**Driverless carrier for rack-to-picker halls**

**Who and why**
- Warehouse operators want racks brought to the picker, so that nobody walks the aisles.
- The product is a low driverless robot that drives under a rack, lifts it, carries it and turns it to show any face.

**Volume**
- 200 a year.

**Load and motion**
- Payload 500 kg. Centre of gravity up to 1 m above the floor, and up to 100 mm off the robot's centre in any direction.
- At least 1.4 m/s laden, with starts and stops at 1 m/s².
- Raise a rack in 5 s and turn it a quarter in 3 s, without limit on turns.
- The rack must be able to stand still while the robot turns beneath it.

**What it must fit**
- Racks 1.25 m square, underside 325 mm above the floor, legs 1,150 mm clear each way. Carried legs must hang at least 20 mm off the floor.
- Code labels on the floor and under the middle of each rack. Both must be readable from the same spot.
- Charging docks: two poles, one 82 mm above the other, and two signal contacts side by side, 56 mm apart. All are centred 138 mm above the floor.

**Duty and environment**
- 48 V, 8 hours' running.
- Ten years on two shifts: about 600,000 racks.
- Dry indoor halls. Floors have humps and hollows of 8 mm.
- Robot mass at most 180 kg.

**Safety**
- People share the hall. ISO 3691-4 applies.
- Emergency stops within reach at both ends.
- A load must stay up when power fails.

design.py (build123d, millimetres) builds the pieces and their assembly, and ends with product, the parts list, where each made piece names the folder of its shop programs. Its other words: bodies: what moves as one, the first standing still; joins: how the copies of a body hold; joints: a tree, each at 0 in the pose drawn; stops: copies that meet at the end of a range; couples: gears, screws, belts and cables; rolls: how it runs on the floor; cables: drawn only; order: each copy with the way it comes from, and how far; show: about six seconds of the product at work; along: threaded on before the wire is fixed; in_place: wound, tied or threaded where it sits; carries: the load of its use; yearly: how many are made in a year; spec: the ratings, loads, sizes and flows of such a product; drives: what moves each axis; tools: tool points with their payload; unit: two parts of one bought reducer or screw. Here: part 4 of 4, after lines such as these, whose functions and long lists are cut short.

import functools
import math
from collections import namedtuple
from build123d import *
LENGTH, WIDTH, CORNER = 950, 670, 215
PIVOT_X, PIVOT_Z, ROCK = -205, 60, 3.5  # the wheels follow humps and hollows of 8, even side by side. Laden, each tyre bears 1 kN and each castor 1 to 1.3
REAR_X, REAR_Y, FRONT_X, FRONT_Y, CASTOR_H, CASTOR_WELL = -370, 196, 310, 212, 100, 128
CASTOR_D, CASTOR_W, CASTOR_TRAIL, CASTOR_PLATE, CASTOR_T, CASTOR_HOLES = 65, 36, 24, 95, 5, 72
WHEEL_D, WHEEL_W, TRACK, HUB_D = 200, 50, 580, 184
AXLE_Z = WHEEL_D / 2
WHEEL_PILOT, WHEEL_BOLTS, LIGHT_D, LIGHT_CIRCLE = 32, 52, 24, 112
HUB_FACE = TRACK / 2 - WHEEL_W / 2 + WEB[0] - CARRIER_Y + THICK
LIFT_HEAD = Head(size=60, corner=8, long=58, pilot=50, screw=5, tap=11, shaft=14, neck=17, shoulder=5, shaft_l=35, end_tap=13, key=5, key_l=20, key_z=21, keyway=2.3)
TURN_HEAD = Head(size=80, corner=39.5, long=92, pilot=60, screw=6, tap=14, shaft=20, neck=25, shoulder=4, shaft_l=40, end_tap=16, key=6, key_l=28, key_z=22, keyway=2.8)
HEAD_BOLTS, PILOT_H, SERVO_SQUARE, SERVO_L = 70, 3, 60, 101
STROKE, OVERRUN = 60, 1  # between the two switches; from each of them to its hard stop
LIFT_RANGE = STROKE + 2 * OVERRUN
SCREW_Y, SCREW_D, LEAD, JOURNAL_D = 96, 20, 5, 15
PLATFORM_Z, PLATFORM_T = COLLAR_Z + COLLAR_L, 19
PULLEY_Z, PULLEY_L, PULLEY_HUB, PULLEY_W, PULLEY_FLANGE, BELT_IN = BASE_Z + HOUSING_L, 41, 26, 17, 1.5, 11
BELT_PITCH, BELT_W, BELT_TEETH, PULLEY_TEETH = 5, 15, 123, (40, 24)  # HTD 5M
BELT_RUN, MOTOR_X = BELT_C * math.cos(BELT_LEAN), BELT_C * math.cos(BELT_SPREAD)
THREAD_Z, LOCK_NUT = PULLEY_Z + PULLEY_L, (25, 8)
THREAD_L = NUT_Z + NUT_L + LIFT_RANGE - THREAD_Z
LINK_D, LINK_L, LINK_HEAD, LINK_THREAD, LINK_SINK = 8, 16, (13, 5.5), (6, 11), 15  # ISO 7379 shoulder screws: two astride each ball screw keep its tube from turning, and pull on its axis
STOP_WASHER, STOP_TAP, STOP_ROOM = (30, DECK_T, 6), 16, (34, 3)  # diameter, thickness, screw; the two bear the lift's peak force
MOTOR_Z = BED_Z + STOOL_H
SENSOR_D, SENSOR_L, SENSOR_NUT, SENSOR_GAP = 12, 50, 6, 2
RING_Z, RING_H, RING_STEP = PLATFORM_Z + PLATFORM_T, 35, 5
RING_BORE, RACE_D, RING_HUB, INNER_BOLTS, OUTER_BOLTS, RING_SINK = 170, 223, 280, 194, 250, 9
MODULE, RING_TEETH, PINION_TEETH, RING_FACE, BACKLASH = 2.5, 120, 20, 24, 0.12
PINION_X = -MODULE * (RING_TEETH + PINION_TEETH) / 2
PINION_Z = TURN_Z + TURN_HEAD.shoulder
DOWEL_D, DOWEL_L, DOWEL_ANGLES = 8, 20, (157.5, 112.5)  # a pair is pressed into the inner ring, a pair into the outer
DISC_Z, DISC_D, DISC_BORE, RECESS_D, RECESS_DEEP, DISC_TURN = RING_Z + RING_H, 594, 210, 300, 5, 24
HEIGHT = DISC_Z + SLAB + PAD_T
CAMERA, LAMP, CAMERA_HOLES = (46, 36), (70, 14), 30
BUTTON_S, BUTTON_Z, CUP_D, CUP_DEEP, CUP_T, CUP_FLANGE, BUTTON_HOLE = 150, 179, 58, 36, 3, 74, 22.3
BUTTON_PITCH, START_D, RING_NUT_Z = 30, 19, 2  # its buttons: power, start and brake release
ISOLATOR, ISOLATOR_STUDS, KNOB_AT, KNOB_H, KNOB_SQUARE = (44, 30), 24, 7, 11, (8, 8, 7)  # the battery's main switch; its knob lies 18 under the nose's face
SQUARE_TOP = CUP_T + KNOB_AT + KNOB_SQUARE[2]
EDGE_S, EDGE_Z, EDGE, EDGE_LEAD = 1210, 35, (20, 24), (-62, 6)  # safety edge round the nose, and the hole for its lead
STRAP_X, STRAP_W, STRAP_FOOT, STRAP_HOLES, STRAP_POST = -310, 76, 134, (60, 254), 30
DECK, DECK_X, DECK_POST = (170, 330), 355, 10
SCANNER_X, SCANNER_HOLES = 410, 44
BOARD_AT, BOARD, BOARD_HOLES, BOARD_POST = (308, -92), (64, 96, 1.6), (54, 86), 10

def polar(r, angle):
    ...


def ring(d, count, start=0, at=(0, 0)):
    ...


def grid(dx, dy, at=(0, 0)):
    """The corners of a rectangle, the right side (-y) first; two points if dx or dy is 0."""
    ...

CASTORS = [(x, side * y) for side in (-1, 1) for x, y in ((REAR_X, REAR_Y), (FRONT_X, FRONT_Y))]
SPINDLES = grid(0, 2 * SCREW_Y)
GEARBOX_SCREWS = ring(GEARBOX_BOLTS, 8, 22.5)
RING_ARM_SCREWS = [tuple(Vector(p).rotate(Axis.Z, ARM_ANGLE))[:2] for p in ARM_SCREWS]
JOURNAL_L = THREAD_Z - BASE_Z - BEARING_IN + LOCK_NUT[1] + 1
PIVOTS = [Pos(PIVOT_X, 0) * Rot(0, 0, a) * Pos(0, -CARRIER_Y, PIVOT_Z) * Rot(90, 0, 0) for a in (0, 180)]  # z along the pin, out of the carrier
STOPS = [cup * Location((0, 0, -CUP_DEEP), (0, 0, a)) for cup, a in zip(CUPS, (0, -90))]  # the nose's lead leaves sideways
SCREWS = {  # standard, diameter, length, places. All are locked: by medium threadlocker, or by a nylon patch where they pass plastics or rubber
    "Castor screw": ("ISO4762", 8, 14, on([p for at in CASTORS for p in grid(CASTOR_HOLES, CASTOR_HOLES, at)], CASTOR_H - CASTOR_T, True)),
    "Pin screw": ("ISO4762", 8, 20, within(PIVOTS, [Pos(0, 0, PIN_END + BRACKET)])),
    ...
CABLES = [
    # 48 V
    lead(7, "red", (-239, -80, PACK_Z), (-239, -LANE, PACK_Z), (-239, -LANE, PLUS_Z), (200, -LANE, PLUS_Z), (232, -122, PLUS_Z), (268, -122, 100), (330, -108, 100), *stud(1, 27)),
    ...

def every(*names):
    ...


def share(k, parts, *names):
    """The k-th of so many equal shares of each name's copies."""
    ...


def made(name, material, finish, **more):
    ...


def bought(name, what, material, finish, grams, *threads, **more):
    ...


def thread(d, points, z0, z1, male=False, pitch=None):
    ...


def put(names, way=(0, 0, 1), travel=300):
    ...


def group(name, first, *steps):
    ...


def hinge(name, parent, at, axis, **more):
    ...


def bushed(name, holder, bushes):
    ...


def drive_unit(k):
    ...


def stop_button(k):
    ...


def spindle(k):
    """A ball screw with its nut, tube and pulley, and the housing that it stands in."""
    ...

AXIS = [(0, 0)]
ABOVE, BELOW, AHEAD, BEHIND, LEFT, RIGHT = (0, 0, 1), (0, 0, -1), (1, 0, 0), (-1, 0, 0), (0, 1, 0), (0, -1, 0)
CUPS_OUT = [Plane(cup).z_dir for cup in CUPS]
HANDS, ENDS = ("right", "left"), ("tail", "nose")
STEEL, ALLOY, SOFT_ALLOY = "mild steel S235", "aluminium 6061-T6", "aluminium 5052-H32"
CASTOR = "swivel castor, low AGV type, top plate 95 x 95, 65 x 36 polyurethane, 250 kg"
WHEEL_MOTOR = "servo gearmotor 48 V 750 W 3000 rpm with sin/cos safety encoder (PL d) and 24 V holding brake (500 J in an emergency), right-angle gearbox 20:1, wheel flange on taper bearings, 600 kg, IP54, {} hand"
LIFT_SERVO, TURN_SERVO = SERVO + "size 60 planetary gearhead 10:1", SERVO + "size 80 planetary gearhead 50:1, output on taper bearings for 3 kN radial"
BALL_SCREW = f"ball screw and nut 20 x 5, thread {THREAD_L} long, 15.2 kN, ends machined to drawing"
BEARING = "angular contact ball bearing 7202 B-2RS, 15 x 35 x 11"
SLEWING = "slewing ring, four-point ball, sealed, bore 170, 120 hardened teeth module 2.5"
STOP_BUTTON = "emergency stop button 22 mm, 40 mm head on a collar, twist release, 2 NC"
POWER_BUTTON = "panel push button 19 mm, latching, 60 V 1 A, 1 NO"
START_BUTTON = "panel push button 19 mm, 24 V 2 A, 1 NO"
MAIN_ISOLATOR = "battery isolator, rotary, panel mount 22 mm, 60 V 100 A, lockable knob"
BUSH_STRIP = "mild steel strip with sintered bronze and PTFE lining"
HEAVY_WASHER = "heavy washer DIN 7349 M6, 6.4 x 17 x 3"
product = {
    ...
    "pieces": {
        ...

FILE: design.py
        **made("Disc", ALLOY, "black anodised"),
        **made("Pad", "rubber NBR", "black rubber"),
        **made("Camera arm", STEEL, "zinc steel"),
        **made("Camera bridge", SOFT_ALLOY, "aluminium"),
        **made("Battery strap", STEEL, "zinc steel"),
        **made("Battery mat", "rubber NBR", "black rubber"),
        **made("Cushion", "rubber NBR", "black rubber"),
        **made("Cable cleat", "PA12", "grey plastic"),
        **made("Column clip", "PA12", "grey plastic"),
        **made("Deck", SOFT_ALLOY, "aluminium"),
        **made("Stop board", "FR4", "green"),
        **bought("Castor plate", CASTOR, "steel", "zinc steel", 720),
        **bought("Castor fork", CASTOR, "steel", "zinc steel", 440),
        **bought("Castor wheel", CASTOR, "polyurethane", "#3a3a3a plastic", 260),
        **bought("Right gearmotor", WHEEL_MOTOR.format("right"), "aluminium", "#30343a paint", 7600, thread(8, GEARBOX_SCREWS, 0, -19)),
        **bought("Left gearmotor", WHEEL_MOTOR.format("left"), "aluminium", "#30343a paint", 7600, thread(8, GEARBOX_SCREWS, 0, -19)),
        **bought("Right output flange", WHEEL_MOTOR.format("right"), "steel", "bright steel", 1400, thread(8, ring(WHEEL_BOLTS, 6), HUB_FACE, HUB_FACE - 17)),
        **bought("Left output flange", WHEEL_MOTOR.format("left"), "steel", "bright steel", 1400, thread(8, ring(WHEEL_BOLTS, 6), HUB_FACE, HUB_FACE - 17)),
        **bought("Lift gearmotor", LIFT_SERVO, "aluminium", "#30343a paint", 2100, thread(LIFT_HEAD.screw, ring(HEAD_BOLTS, 4, 45), 0, -LIFT_HEAD.tap)),
        **bought("Lift motor shaft", LIFT_SERVO, "steel", "bright steel", 90, thread(LIFT_HEAD.screw, AXIS, LIFT_HEAD.shaft_l, LIFT_HEAD.shaft_l - LIFT_HEAD.end_tap)),
        **bought("Turn gearmotor", TURN_SERVO, "aluminium", "#30343a paint", 3900, thread(TURN_HEAD.screw, ring(HEAD_BOLTS, 4, 45), 0, -TURN_HEAD.tap)),

        **bought("Turn motor shaft", TURN_SERVO, "steel", "bright steel", 200, thread(TURN_HEAD.screw, AXIS, TURN_HEAD.shaft_l, TURN_HEAD.shaft_l - TURN_HEAD.end_tap)),
        **bought("Pivot bush", "wrapped composite flanged bush 20 x 23 x 21.5, flange 30 x 1.5", BUSH_STRIP, "tin-plated steel", 20),
        **bought("Guide bush", "wrapped composite bush 25 x 28 x 25", BUSH_STRIP, "tin-plated steel", 23),
        **bought("Bearing outer ring", BEARING, "bearing steel 100Cr6", "ground steel", 26),
        **bought("Bearing inner ring", BEARING, "bearing steel 100Cr6", "ground steel", 20),
        **bought("Ball screw", BALL_SCREW, "bearing steel", "bright steel", 370, thread(STOP_WASHER[2], AXIS, THREAD_L, THREAD_L - STOP_TAP), thread(JOURNAL_D, AXIS, -JOURNAL_L, LOCK_NUT[1] + 4 - JOURNAL_L, True, 1)),
        **bought("Ball nut", BALL_SCREW, "bearing steel", "grey steel", 330),
        **bought("Lock nut", "bearing lock nut KMK 2, M15 x 1, self-locking", "steel", "blackened steel", 18, thread(JOURNAL_D, AXIS, 0, -LOCK_NUT[1], pitch=1)),
        **bought("Screw pulley", f"long-hub timing pulley HTD 5M, 40 teeth, {PULLEY_L} long, bored 15 with keyway", "steel C45", "blackened steel", 490),
        **bought("Motor pulley", "timing pulley HTD 5M, 24 teeth, for two 15 mm belts, bore 14, keyway", "steel C45", "blackened steel", 260),
        **bought("Pulley washer", "extra large washer ISO7094 M5, 18 x 2, zinc steel", "steel", "zinc steel", 3.6),
        **bought("Stool washer", HEAVY_WASHER, "steel", "zinc steel", 4.6),
        **bought("Draw washer", HEAVY_WASHER, "steel", "zinc steel", 4.6),
        **bought("Tube screw", "shoulder screw 8 x 16, M6, ISO 7379, 12.9", "alloy steel", "blackened steel", 13.5, thread(LINK_THREAD[0], AXIS, -2.6, -LINK_THREAD[1], True)),
        **bought("Screw key", "parallel key DIN6885 A 5 x 5 x 20, steel C45", "steel C45", "bright steel", 4),
        **bought("Motor key", "parallel key DIN6885 A 5 x 5 x 20, steel C45", "steel C45", "bright steel", 4),
        **bought("Turn key", "parallel key DIN6885 A 6 x 6 x 28, steel C45", "steel C45", "bright steel", 7.5),
        **bought("Belt", f"timing belt round-tooth 5 mm, 15 wide, endless, {BELT_PITCH * BELT_TEETH} long, {BELT_TEETH} teeth", "rubber", "black rubber", 31, flexible=True),
        **bought("Slewing inner ring", SLEWING, "alloy steel 42CrMo4", "grey steel", 3650, thread(4, RING_ARM_SCREWS, RING_H - RING_STEP, RING_H - RING_STEP - 9)),
        **bought("Slewing outer ring", SLEWING, "alloy steel 42CrMo4", "blackened steel", 6480, thread(8, ring(OUTER_BOLTS, 8), RING_H, RING_H - 18)),
        **bought("Down switch", "inductive safety sensor M12 x 1, 4 mm, 24 V, PL d, two OSSD outputs", "brass", "nickel", 35, thread(SENSOR_D, AXIS, 0, -SENSOR_L, True, 1)),
        **bought("Sensor", "inductive proximity sensor M12 x 1, 4 mm, PNP, 24 V", "brass", "nickel", 30, thread(SENSOR_D, AXIS, 0, -SENSOR_L, True, 1)),
        **bought("Camera", "code reader camera with ring lamp, 24 V 4 W, Ethernet", "aluminium", "black paint", 220, thread(4, grid(CAMERA_HOLES, 0), 0, 9)),
        **bought("Scanner", "safety laser scanner 270 degrees, 24 V 4 W, PL d, fields to 3 m, two OSSD field outputs, four pairs of inputs that choose among 16 fields, Ethernet", "aluminium", "#1d3f6e paint", 250, thread(4, grid(SCANNER_HOLES, SCANNER_HOLES), 0, 8)),
        **bought("Battery", "lithium iron phosphate battery pack 48 V 30 Ah, 60 A out and 30 A back, with protection board on CAN, fuse, thermistor and switched charge port", "steel", "#2b4f86 paint", 15000),
        **bought("Servo drive", "servo drive 48 V, 20 A, 60 A peak, regenerative, CAN, quick-stop input, safe torque off, brake output, encoder feed-through", "aluminium", "#1b1d20 paint", 520),
        **bought("Fuse holder", "bolt-down fuse 60 A 58 V in holder, with a 5 A branch fuse", "PBT", "black plastic", 70),
        **bought("Contactor", "DC contactor 100 A with mirror contact and precharge resistor, coil 24 V 4 W", "PBT", "black plastic", 220),
        **bought("Terminal block", "distribution terminal block, 2 poles, 100 A, with 58 V blade fuses: 2 x 25 A, 2 x 10 A", "PA6", "grey plastic", 160),
        **bought("Converter", "DC converter 48 V to 24 V, 150 W, with current limit and remote on/off", "aluminium", "aluminium", 280),
        **bought("Controller", "embedded controller 24 V 12 W with CAN, RS-485, Ethernet, wireless LAN and gyro", "aluminium", "#55595f paint", 550),
        **bought("Safety controller", "safety controller 24 V 5 W, PL e, two sin/cos encoder inputs with safe speed, direction and monitored ramp (SS1), 16 inputs with test pulses, 6 monitored outputs of 2 A, 8 signal outputs, CAN", "PC", "#e2b714 plastic", 320),
        **bought("Safety edge", "pressure-sensitive safety edge, EPDM profile 24 x 20, 8.2 kohm, self-adhesive", "rubber EPDM", "black rubber", 150),
        **bought("Isolator", MAIN_ISOLATOR, "PBT", "black plastic", 130, thread(22, AXIS, CUP_T - 1, CUP_T + KNOB_AT, True, 1.5), thread(3, AXIS, SQUARE_TOP, SQUARE_TOP - 10)),
        **bought("Isolator nut", MAIN_ISOLATOR, "pa6", "black plastic", 4, thread(22, AXIS, -8, -2, pitch=1.5)),
        **bought("Isolator knob", MAIN_ISOLATOR, "pa6", "red plastic", 7),
        **bought("Speaker", "loudspeaker 50 mm, square frame, 8 ohm, 2 W", "steel", "black paint", 55),
        **bought("Stop button body", STOP_BUTTON, "pa6", "black plastic", 24, thread(22, AXIS, -13, -0.5, True, 1.5)),
        **bought("Stop button head", STOP_BUTTON, "pa6", "red plastic", 14),
        **bought("Stop button nut", STOP_BUTTON, "pa6", "grey plastic", 4, thread(22, AXIS, -8, -2, pitch=1.5)),
        **bought("Stop button contacts", STOP_BUTTON, "pa6", "grey plastic", 28),
        **bought("Start button", START_BUTTON, "stainless steel", "stainless steel", 20, thread(START_D, AXIS, -16, -0.5, True, 1)),
        **bought("Start button nut", START_BUTTON, "brass", "nickel", 6, thread(START_D, AXIS, -8, -2, pitch=1)),
        **bought("Power button", POWER_BUTTON, "stainless steel", "stainless steel", 20, thread(START_D, AXIS, -16, -0.5, True, 1)),
        **bought("Power button nut", POWER_BUTTON, "brass", "nickel", 6, thread(START_D, AXIS, -8, -2, pitch=1)),
        **bought("Release button", START_BUTTON, "stainless steel", "stainless steel", 20, thread(START_D, AXIS, -16, -0.5, True, 1)),
        **bought("Release button nut", START_BUTTON, "brass", "nickel", 6, thread(START_D, AXIS, -8, -2, pitch=1)),
        **bought("Terminal sleeve", "round spacer 12 x 15, bore 6.4, brass", "brass", "brass", 10),
        **bought("Terminal washer", "spring lock washer M6, DIN 127 B, 6.1 x 11.8 x 1.6", "spring steel", "zinc steel", 0.9),  # drawn pressed flat
        **bought("Ring terminal", "crimp ring terminal M6, bare, 4-6 mm2", "copper", "tin-plated copper", 2),
        **bought("Lug washer", "large or penny washer ISO7093 M5, 15 x 1.2, zinc steel", "steel", "zinc steel", 1.5),
        **bought("Cover cushion", "flat rubber washer 10.2 x 18 x 1.5, EPDM 60 Shore A", "rubber EPDM", "black rubber", 0.3),
        **bought("Deck standoff", "male-female hexagon standoff M5 x 10 + 8, 8 across flats, brass", "brass", "brass", 5, thread(5, AXIS, -1.2, -8, True), thread(5, AXIS, DECK_POST, DECK_POST - 8.5)),
        **bought("Strap standoff", "male-female hexagon standoff M5 x 30 + 8, 8 across flats, brass", "brass", "brass", 13, thread(5, AXIS, -1.2, -8, True), thread(5, AXIS, STRAP_POST, STRAP_POST - 10)),
        **bought("Board standoff", "male-female hexagon standoff M3 x 10 + 6, 5.5 across flats, brass", "brass", "brass", 2, thread(3, AXIS, -0.75, -6, True), thread(3, AXIS, BOARD_POST, BOARD_POST - 6)),
        **bought("Cover washer", "large or penny washer ISO7093 M6, 18 x 1.6, zinc steel", "steel", "zinc steel", 3),
        "Dowel": {"bought": f"ISO2338 {DOWEL_D}x{DOWEL_L}"},
        "Wheel washer": {"bought": "ISO7089 M8"},
        "Foot washer": {"bought": "ISO7089 M6"},
        "Sensor nut": {"bought": "ISO4035 M12x1"},
        "Terminal nut": {"bought": "ISO4032 M6"},
        "Contact nut": {"bought": "ISO4032 M5"},
        **{name: {"bought": f"{standard} M{d}x{long}", "finish": "blackened steel" if name in ("Pad screw", "Disc screw", "Ring screw", "Bar screw") else "zinc steel"} for name, (standard, d, long, _) in SCREWS.items()},
    },
    "bodies": {
        "frame": ["Base plate-1"],
        **{f"{hand} rocker": share(k, 2, "Carrier", "Castor seat", "Pivot boss", "Pivot bush", "Gearbox screw") + share(2 * k, 4, "Castor plate", "Castor screw") + [f"{hand.title()} gearmotor-1"] for k, hand in enumerate(HANDS)},
        **{f"{hand} wheel": share(k, 2, "Wheel hub", "Tyre", "Wheel washer", "Wheel screw") + [f"{hand.title()} output flange-1"] for k, hand in enumerate(HANDS)},
        **{f"swivel {n}": [f"Castor fork-{n}"] for n in range(1, 5)},
        **{f"castor {n}": [f"Castor wheel-{n}"] for n in range(1, 5)},
        "lift": every("Platform", "Guide rod", "Rod collar", "Collar screw", "Pinion guard", "Nut tube", "Nut pad", "Tube screw", "Ball nut", "Nut screw", "Limit flag", "Flag screw", "Turn gearmotor", "Turn motor screw", "Slewing inner ring", "Ring screw", "Camera arm", "Arm screw")
        + ["Dowel-1", "Dowel-2", "Camera-2", "Sensor-2", "Sensor nut-5", "Hood screw-4", "Hood screw-5"],
        **{f"{hand} screw": share(k, 2, "Ball screw", "Bearing inner ring", "Lock nut", "Screw pulley", "Screw key", "Stop washer", "Stop screw") for k, hand in enumerate(HANDS)},
        "lift motor": every("Lift motor shaft", "Motor pulley", "Motor key", "Pulley washer", "Pulley screw"),
        "turntable": every("Slewing outer ring", "Disc", "Disc screw", "Pad", "Pad screw") + ["Dowel-3", "Dowel-4"],
        "pinion": every("Turn motor shaft", "Pinion", "Turn key", "End washer", "Washer screw"),
        **{f"{end} stop": [f"Stop button head-{k + 1}"] for k, end in enumerate(ENDS)},
    },
    "joins": [
        *[[copy, "Base plate-1", "weld"] for copy in every("Rib", "Cross rib", "Outrigger", "Pivot cheek", "Castor bridge")],  # MIG fillets
        *[[copy, f"Rib-{n}", "weld"] for n in (1, 2) for copy in (f"Castor bridge-{n}", f"Outrigger-{n}", *every("Cross rib"))],
        *[[f"Outrigger-{n}", f"Pivot cheek-{2 * n - 1}", "weld"] for n in (1, 2)],
        *[[f"{name}-{n}", f"Carrier-{n}", "weld"] for n in (1, 2) for name in ("Pivot boss", "Castor seat")],
        *[[f"Pivot bush-{k + 1}", f"Pivot boss-{k // 2 + 1}", "press"] for k in range(4)],
        *[[f"Guide bush-{k + 1}", f"Guide column-{k // 2 + 1}", "press"] for k in range(8)],
        *[[f"Guide rod-{n}", f"Rod collar-{n}", "press"] for n in range(1, 5)],
        *[[f"Tyre-{n}", f"Wheel hub-{n}", "overmould"] for n in (1, 2)],
        *[[f"Bearing outer ring-{k + 1}", f"Bearing housing-{k // 2 + 1}", "press"] for k in range(4)],
        *[[f"Nut pad-{n}", f"Nut tube-{n}", "glue"] for n in (1, 2)],
        *[[f"Dowel-{k + 1}", ("Slewing inner ring-1", "Slewing outer ring-1")[k // 2], "press"] for k in range(4)],  # m6 pins; the bought ring's holes are drawn at their nominal size
        *[[f"Lug-{n}", "Nose band-1" if n in (6, 8) else "Shell-1", "glue"] for n in range(1, 9)],  # solvent cement
        *[[f"Rest-{k + 1}", ("Shell-1", "Nose band-1")[k // 2], "glue"] for k in range(4)],  # their height is set from a gauge on the lugs
        *[[splice, wall, "glue"] for splice in every("Splice") for wall in ("Shell-1", "Nose band-1")],
        *[[cup, wall, "glue"] for cup, wall in zip(every("Button cup"), ("Shell-1", "Nose band-1", "Nose band-1"))],  # solvent cement
        ["Button panel-1", "Shell-1", "glue"],
        ["Window-1", "Cover-1", "glue"],
        ["Pad-1", "Disc-1", "glue"],
        ["Cushion-1", "Battery strap-1", "glue"],
        ["Safety edge-1", "Nose band-1", "glue"],
    ],
    "joints": [  # a flat floor holds the rockers at 0; they follow its humps and hollows
        *[hinge(f"{hand} rocker", "frame", PIVOTS[k].position, LEFT, range=[-ROCK, ROCK], holds_by="load") for k, hand in enumerate(HANDS)],
        *[hinge(f"{hand} wheel", f"{hand} rocker", (0, (k - 0.5) * TRACK, AXLE_Z), LEFT) for k, hand in enumerate(HANDS)],
        *[hinge(f"swivel {k + 1}", "frame" if x > 0 else f"{HANDS[k // 2]} rocker", (x, y, CASTOR_H), ABOVE) for k, (x, y) in enumerate(CASTORS)],
        *[hinge(f"castor {k + 1}", f"swivel {k + 1}", (x - CASTOR_TRAIL, y, CASTOR_D / 2), LEFT) for k, (x, y) in enumerate(CASTORS)],
        {"name": "lift", "type": "slide", "on": "frame", "moves": "lift", "at": [0, 0, PLATFORM_Z], "axis": [0, 0, 1], "range": [0, LIFT_RANGE]},
        *[hinge(f"{hand} screw", "frame", (*at, THREAD_Z), ABOVE) for hand, at in zip(HANDS, SPINDLES)],
        hinge("lift motor", "frame", (MOTOR_X, 0, MOTOR_Z), ABOVE),
        hinge("turntable", "lift", (0, 0, DISC_Z), ABOVE),
        hinge("pinion", "lift", (PINION_X, 0, PINION_Z), ABOVE),
        *[{"name": f"{end} stop", "type": "slide", "on": "frame", "moves": f"{end} stop", "at": list(at.position), "axis": list(-out), "range": [0, 5]} for end, at, out in zip(ENDS, STOPS, CUPS_OUT)],
    ],
    "stops": [
        {"joint": "lift", "at": 0, "between": ["Rod collar-1", "Guide column-1"]},
        {"joint": "lift", "at": LIFT_RANGE, "between": ["Ball nut-1", "Stop washer-1"]},
        *[{"joint": f"{hand} rocker", "at": at, "between": [f"Carrier-{k + 1}", "Base plate-1"]} for k, hand in enumerate(HANDS) for at in (-ROCK, ROCK)],
    ],
    "couples": [
        *[{"follows": f"{hand} screw", "drive": "lift", "ratio": -360 / LEAD, "between": [f"Ball screw-{k + 1}", f"Ball nut-{k + 1}"], "unit": True} for k, hand in enumerate(HANDS)],
        *[{"follows": "lift motor", "drive": f"{hand} screw", "between": ["Motor pulley-1", f"Screw pulley-{k + 1}"], "belt": f"Belt-{k + 1}"} for k, hand in enumerate(HANDS)],
        {"follows": "pinion", "drive": "turntable", "ratio": -RING_TEETH / PINION_TEETH, "between": ["Pinion-1", "Slewing outer ring-1"]},
    ],
    "drives": [
        *[{"joint": f"{hand} wheel", "by": [f"{hand.title()} gearmotor-1", f"{hand.title()} output flange-1"], "rated": 44, "peak": 110, "speed": 900, "brake": True} for hand in HANDS],  # 2.39 N m x 20 x 0.92
        {"joint": "lift", "by": ["Lift gearmotor-1", "Lift motor shaft-1"], "rated": 9000, "peak": 12000, "speed": 15, "brake": True},  # 0.64 N m x 10 x 40 / 24 gives 11 kN, and the drive limits the peak. The load asks 5.3, or 7.2 if it lies 100 aft; either belt alone bears 9
        {"joint": "turntable", "by": ["Turn gearmotor-1", "Turn motor shaft-1"], "rated": 170, "peak": 340, "speed": 60, "brake": True},  # 0.64 N m x 50 x 6 x 0.89
    ],
    "tools": [{"on": "Pad-1", "at": [0, 0, HEIGHT], "payload_kg": 500}],
    "carries": [{"on": ["Pad-1"], "newtons": 4900}],
    "rolls": {"along": [1, 0, 0], "wheels": [[f"{hand} wheel", f"Tyre-{k + 1}"] for k, hand in enumerate(HANDS)] + [[f"castor {n}", f"Castor wheel-{n}"] for n in range(1, 5)]},
    # Rails. 48 V: battery (with its own fuse), isolator sunk in the nose, 60 A fuse, contactor, terminal block (red and black, 10 mm2), then a fuse and a grey 2 x 2.5 mm2 lead for each drive.
    #   The drives limit the wheels to 20 A each, and to 40 A for two seconds. The controller caps their push at 1.2 N per kg of robot and load, and at 780 N in all. The fuses lie under cover and deck.
    #   The charging bars feed the battery's charge port with 20 A, which closes only when the signal contacts report the dock (white).
    #   24 V, 6 A: the converter, fed from the 5 A branch fuse and switched by the power button, supplies the controller (with cameras and scanner, 1 A)
    #   and the stop board (3 A), which feeds the safety controller. 5 V, 60 mA: the stop board's own regulator.
    # Right wheel, left wheel, lift, turntable: each has its drive; orange carries the phases and the 24 V brake, green the encoder.
    # Violet: CAN, 24 V for the drives' logic, quick stop, two channels of safe torque off, the brakes' 24 V and the free-wheel signal, from the stop board
    #   through all four drives; and CAN from the battery's management board.
    # Yellow: the safety controller. It reads both stop buttons (two channels each, with test pulses), the scanner's field outputs, the safety edge, both wheels'
    #   safety encoders, the lift's down switch and the contactor's mirror contact. The controller asks it for a field by CAN.
    # Fields: it chooses the scanner's field by safe speed, direction and lift state, and grants a smaller one only while both encoders show that field's speed.
    #   Travel: 0.8, 1.6 and 2.3 m ahead, up to 0.8, 1.25 and 1.57 m/s (ramp, 0.15 s of response and 0.15 m to spare). With the lift down they are 100 wider than the robot
    #   on each side; otherwise as much wider than the rack, with its legs cut out. Under a rack, up to 0.3 m/s: 0.3 m ahead and narrow enough to pass between its legs,
    #   or on the spot a circle inside them. Reverse is held to 0.3 m/s. A speed over the field's limit stops the robot as a stop button does.
    # Stops are ramped (SS1): quick stop drops, the drives brake at 0.65 m/s2 and feed the battery through the closed contactor, and the encoders watch the ramp.
    #   Only at standstill, or at once if the ramp is missed, do safe torque off and the brakes' 24 V drop. The brakes stop a moving robot only on a missed ramp, when the supply fails,
    #   or when the safety edge is pressed: laden and at full speed that is 405 J each.
    # A field stop leaves the contactor closed and clears by itself, 2 s after the field is free. A stop button, the edge or a fault also opens the contactor once the torque
    #   is off, and holds until the start button in the left side is pressed; that reset doesn't wait for a free field, but motion does.
    # While the release button is held in a stop, it feeds the brakes and tells the two wheel drives to lift theirs, without torque: the robot can be pushed.
    # Black: both lift switches and the table's zero switch are inputs of the stop board, which reports them to the controller by RS-485; the down switch's two channels
    #   also pass through it, on copper, to the safety controller.
    # Blue: Ethernet and 24 V from the controller to scanner and cameras. The controller drives the speaker. There is no fan.
    "cables": CABLES,
    "order": [
        {"put": ["Base plate-1"]},
        put(every("Rib")),
        put(every("Cross rib", "Pivot cheek")),
        put(every("Outrigger", "Castor bridge")),
        *[put(share(k, 4, "Castor plate", "Castor fork", "Castor wheel"), BELOW, 110) for k in (1, 3)],
        put(share(1, 4, "Castor screw") + share(3, 4, "Castor screw"), BELOW, 100),
        *[bushed(f"column {k + 1}", f"Guide column-{k + 1}", share(k, 4, "Guide bush")) for k in range(4)],
        *spindle(0),
        *spindle(1),
        group(
            "lift motor", "Motor stool-1",
            put(["Lift gearmotor-1", "Lift motor shaft-1"]), put(every("Lift motor screw"), BELOW, 80),
            put("Motor key-1", AHEAD, 10), put("Motor pulley-1", BELOW, 80), put("Pulley washer-1", BELOW, 40), put("Pulley screw-1", BELOW, 40),
        ),
        group("lower camera", "Camera bridge-1", put("Camera-1", BELOW, 120), put(every("Bridge screw")[4:])),
        group(  # the lift is built on the bench, each piece on a pilot
            "lift unit", "Lift base-1",
            *[put(f"@column {n}") for n in range(1, 5)], put(every("Base screw"), BELOW, 40),
            put("@housing 1"), put("@housing 2"), put(every("Housing screw")),
            put("@screw 1"), put("@screw 2"), put(every("Lock nut"), BELOW, 20),
            put("@lift motor"),
            *[{"put": [belt], "in_place": "threaded"} for belt in every("Belt")],  # from above, over the nut tubes; both nuts are set level first
            put(every("Stool washer")), put(every("Stool screw")),
        ),
        put("@lift unit"),
        put(every("Bed screw")),  # tightened when the epoxy has set
        put("Draw washer-1", AHEAD, 20),
        put("Draw screw-1", AHEAD, 45),
        put("Belt hood-1"),
        put(every("Hood screw")[:3]),
        *[put(f"{name}-{k + 1}", way, 30) for k, way in enumerate((LEFT, RIGHT)) for name in ("Column clip", "Clip screw")],
        put("@lower camera"),
        put(every("Bridge screw")[:4]),
        put("Limit bracket-1", LEFT, 20),
        put(every("Limit screw"), LEFT, 20),
        put(["Down switch-1", "Sensor-1"], LEFT, 60),
        put(["Sensor nut-1", "Sensor nut-2"], RIGHT, 30),
        put(["Sensor nut-3", "Sensor nut-4"], LEFT, 40),
        put(every("Cable cleat")),
        put(every("Cleat screw")[:-1], RIGHT, 20),
        put(every("Cleat screw")[-1:], LEFT, 20),
        *drive_unit(0),
        *drive_unit(1),
        put(every("Guard screw")),
        put("Charging stand-1"),
        put(every("Foot washer")),
        put(every("Foot screw")),
        put(every("Servo drive", "Fuse holder", "Contactor", "Terminal block", "Converter")),
        put(every("Unit screw")[:-2]),
        *[step for n in range(1, 5) for step in (group(f"rod {n}", f"Rod collar-{n}", put(f"Guide rod-{n}", BELOW, 30)), put(f"@rod {n}"))],
        group("turn drive", ["Turn gearmotor-1", "Turn motor shaft-1"], put("Turn key-1", (*polar(1, 180 / PINION_TEETH), 0), 20)),
        group(
            "platform", "Platform-1",
            put("Limit flag-1", BELOW, 20), put(every("Flag screw"), BELOW, 100), put("Sensor-2", BELOW, 40), put("Sensor nut-5", BELOW, 40),
            put("@turn drive", BELOW, 60), put(every("Turn motor screw")),
        ),
        put("@platform"),
        put(every("Tube screw", "Collar screw")),  # tightened after a run through the stroke
        group("slewing ring", ["Slewing inner ring-1", "Slewing outer ring-1"], put(every("Dowel")[:2], BELOW, 20), put(every("Dowel")[2:])),  # pressed on the bench, with each ring backed
        put("@slewing ring"),
        put(every("Ring screw")),
        put("Pinion-1"),
        put("End washer-1"),
        put("Washer screw-1"),
        put("Pinion guard-1"),
        put(every("Hood screw")[3:]),
        group("upper camera", "Camera arm-1", put("Camera-2"), put(every("Arm screw")[2:], BELOW, 20)),
        put("@upper camera"),
        put(every("Arm screw")[:2]),
        group(
            "shell", "Shell-1",
            put("Nose band-1", AHEAD, 60), put(every("Splice")), put(every("Lug")), put(every("Rest")), put("Button panel-1", RIGHT, 30),
            *[put(cup, -out, 60) for cup, out in zip(every("Button cup"), CUPS_OUT)],
            *stop_button(0), *stop_button(1),
            put(every("Start button", "Power button", "Release button"), LEFT, 40), put(every("Start button nut", "Power button nut", "Release button nut"), RIGHT, 40),
            put("Isolator-1", -CUPS_OUT[2], 40), *[put(copy, CUPS_OUT[2], 50) for copy in every("Isolator nut", "Isolator knob", "Knob screw")], put("Safety edge-1", AHEAD, 60),
        ),
        put("@shell"),
        put(every("Lug washer")),
        put(every("Lug screw")),
        group(
            "charging plate", "Charging plate-1",
            put(every("Charging bar", "Signal contact"), BEHIND, 30), put(every("Bar screw", "Terminal screw"), BEHIND, 40),
            put(every("Terminal sleeve", "Contact nut"), AHEAD, 30), *[put(every(name), AHEAD, 30) for name in ("Ring terminal", "Terminal washer", "Terminal nut")],
        ),
        put("@charging plate", BEHIND, 60),
        put(every("Plate screw"), AHEAD, 30),
        put(every("Strap standoff")),
        put("Battery mat-1"),
        put("Battery-1"),
        group("strap", "Battery strap-1", put("Cushion-1", BELOW, 140)),
        put("@strap"),
        put(every("Strap screw", "Deck standoff")),
        group(
            "deck", "Deck-1",
            put(every("Controller", "Safety controller", "Scanner", "Speaker", "Board standoff")), put(every("Controller screw") + every("Unit screw")[-2:]),
            put(every("Scanner screw"), BELOW, 20), put("Stop board-1"), put(every("Board screw")),
        ),
        put("@deck"),
        put(every("Deck screw")),
        group("cover", "Cover-1", put("Window-1", BELOW, 130)),
        put("@cover"),
        put(every("Cover cushion")),
        put(every("Cover washer")),
        put(every("Cover screw")),
        group("disc", "Disc-1", put("Pad-1"), put(every("Pad screw"))),
        put("@disc"),
        put(every("Disc screw")),
    ],
    "show": [
        {"move": {"roll": 500}, "seconds": 1.3},
        {"move": {"lift": OVERRUN + STROKE}, "seconds": 1.2},
        {"move": {"turntable": 180}, "seconds": 1.7},
        {"move": {"roll": 0}, "seconds": 1.3},
        {"move": {"lift": 0}, "seconds": 1},
    ],
    "spec": {"size": [LENGTH + EDGE[0], WIDTH, HEIGHT], "grams": 150000, "volts": 48, "run_hours": 8},
}
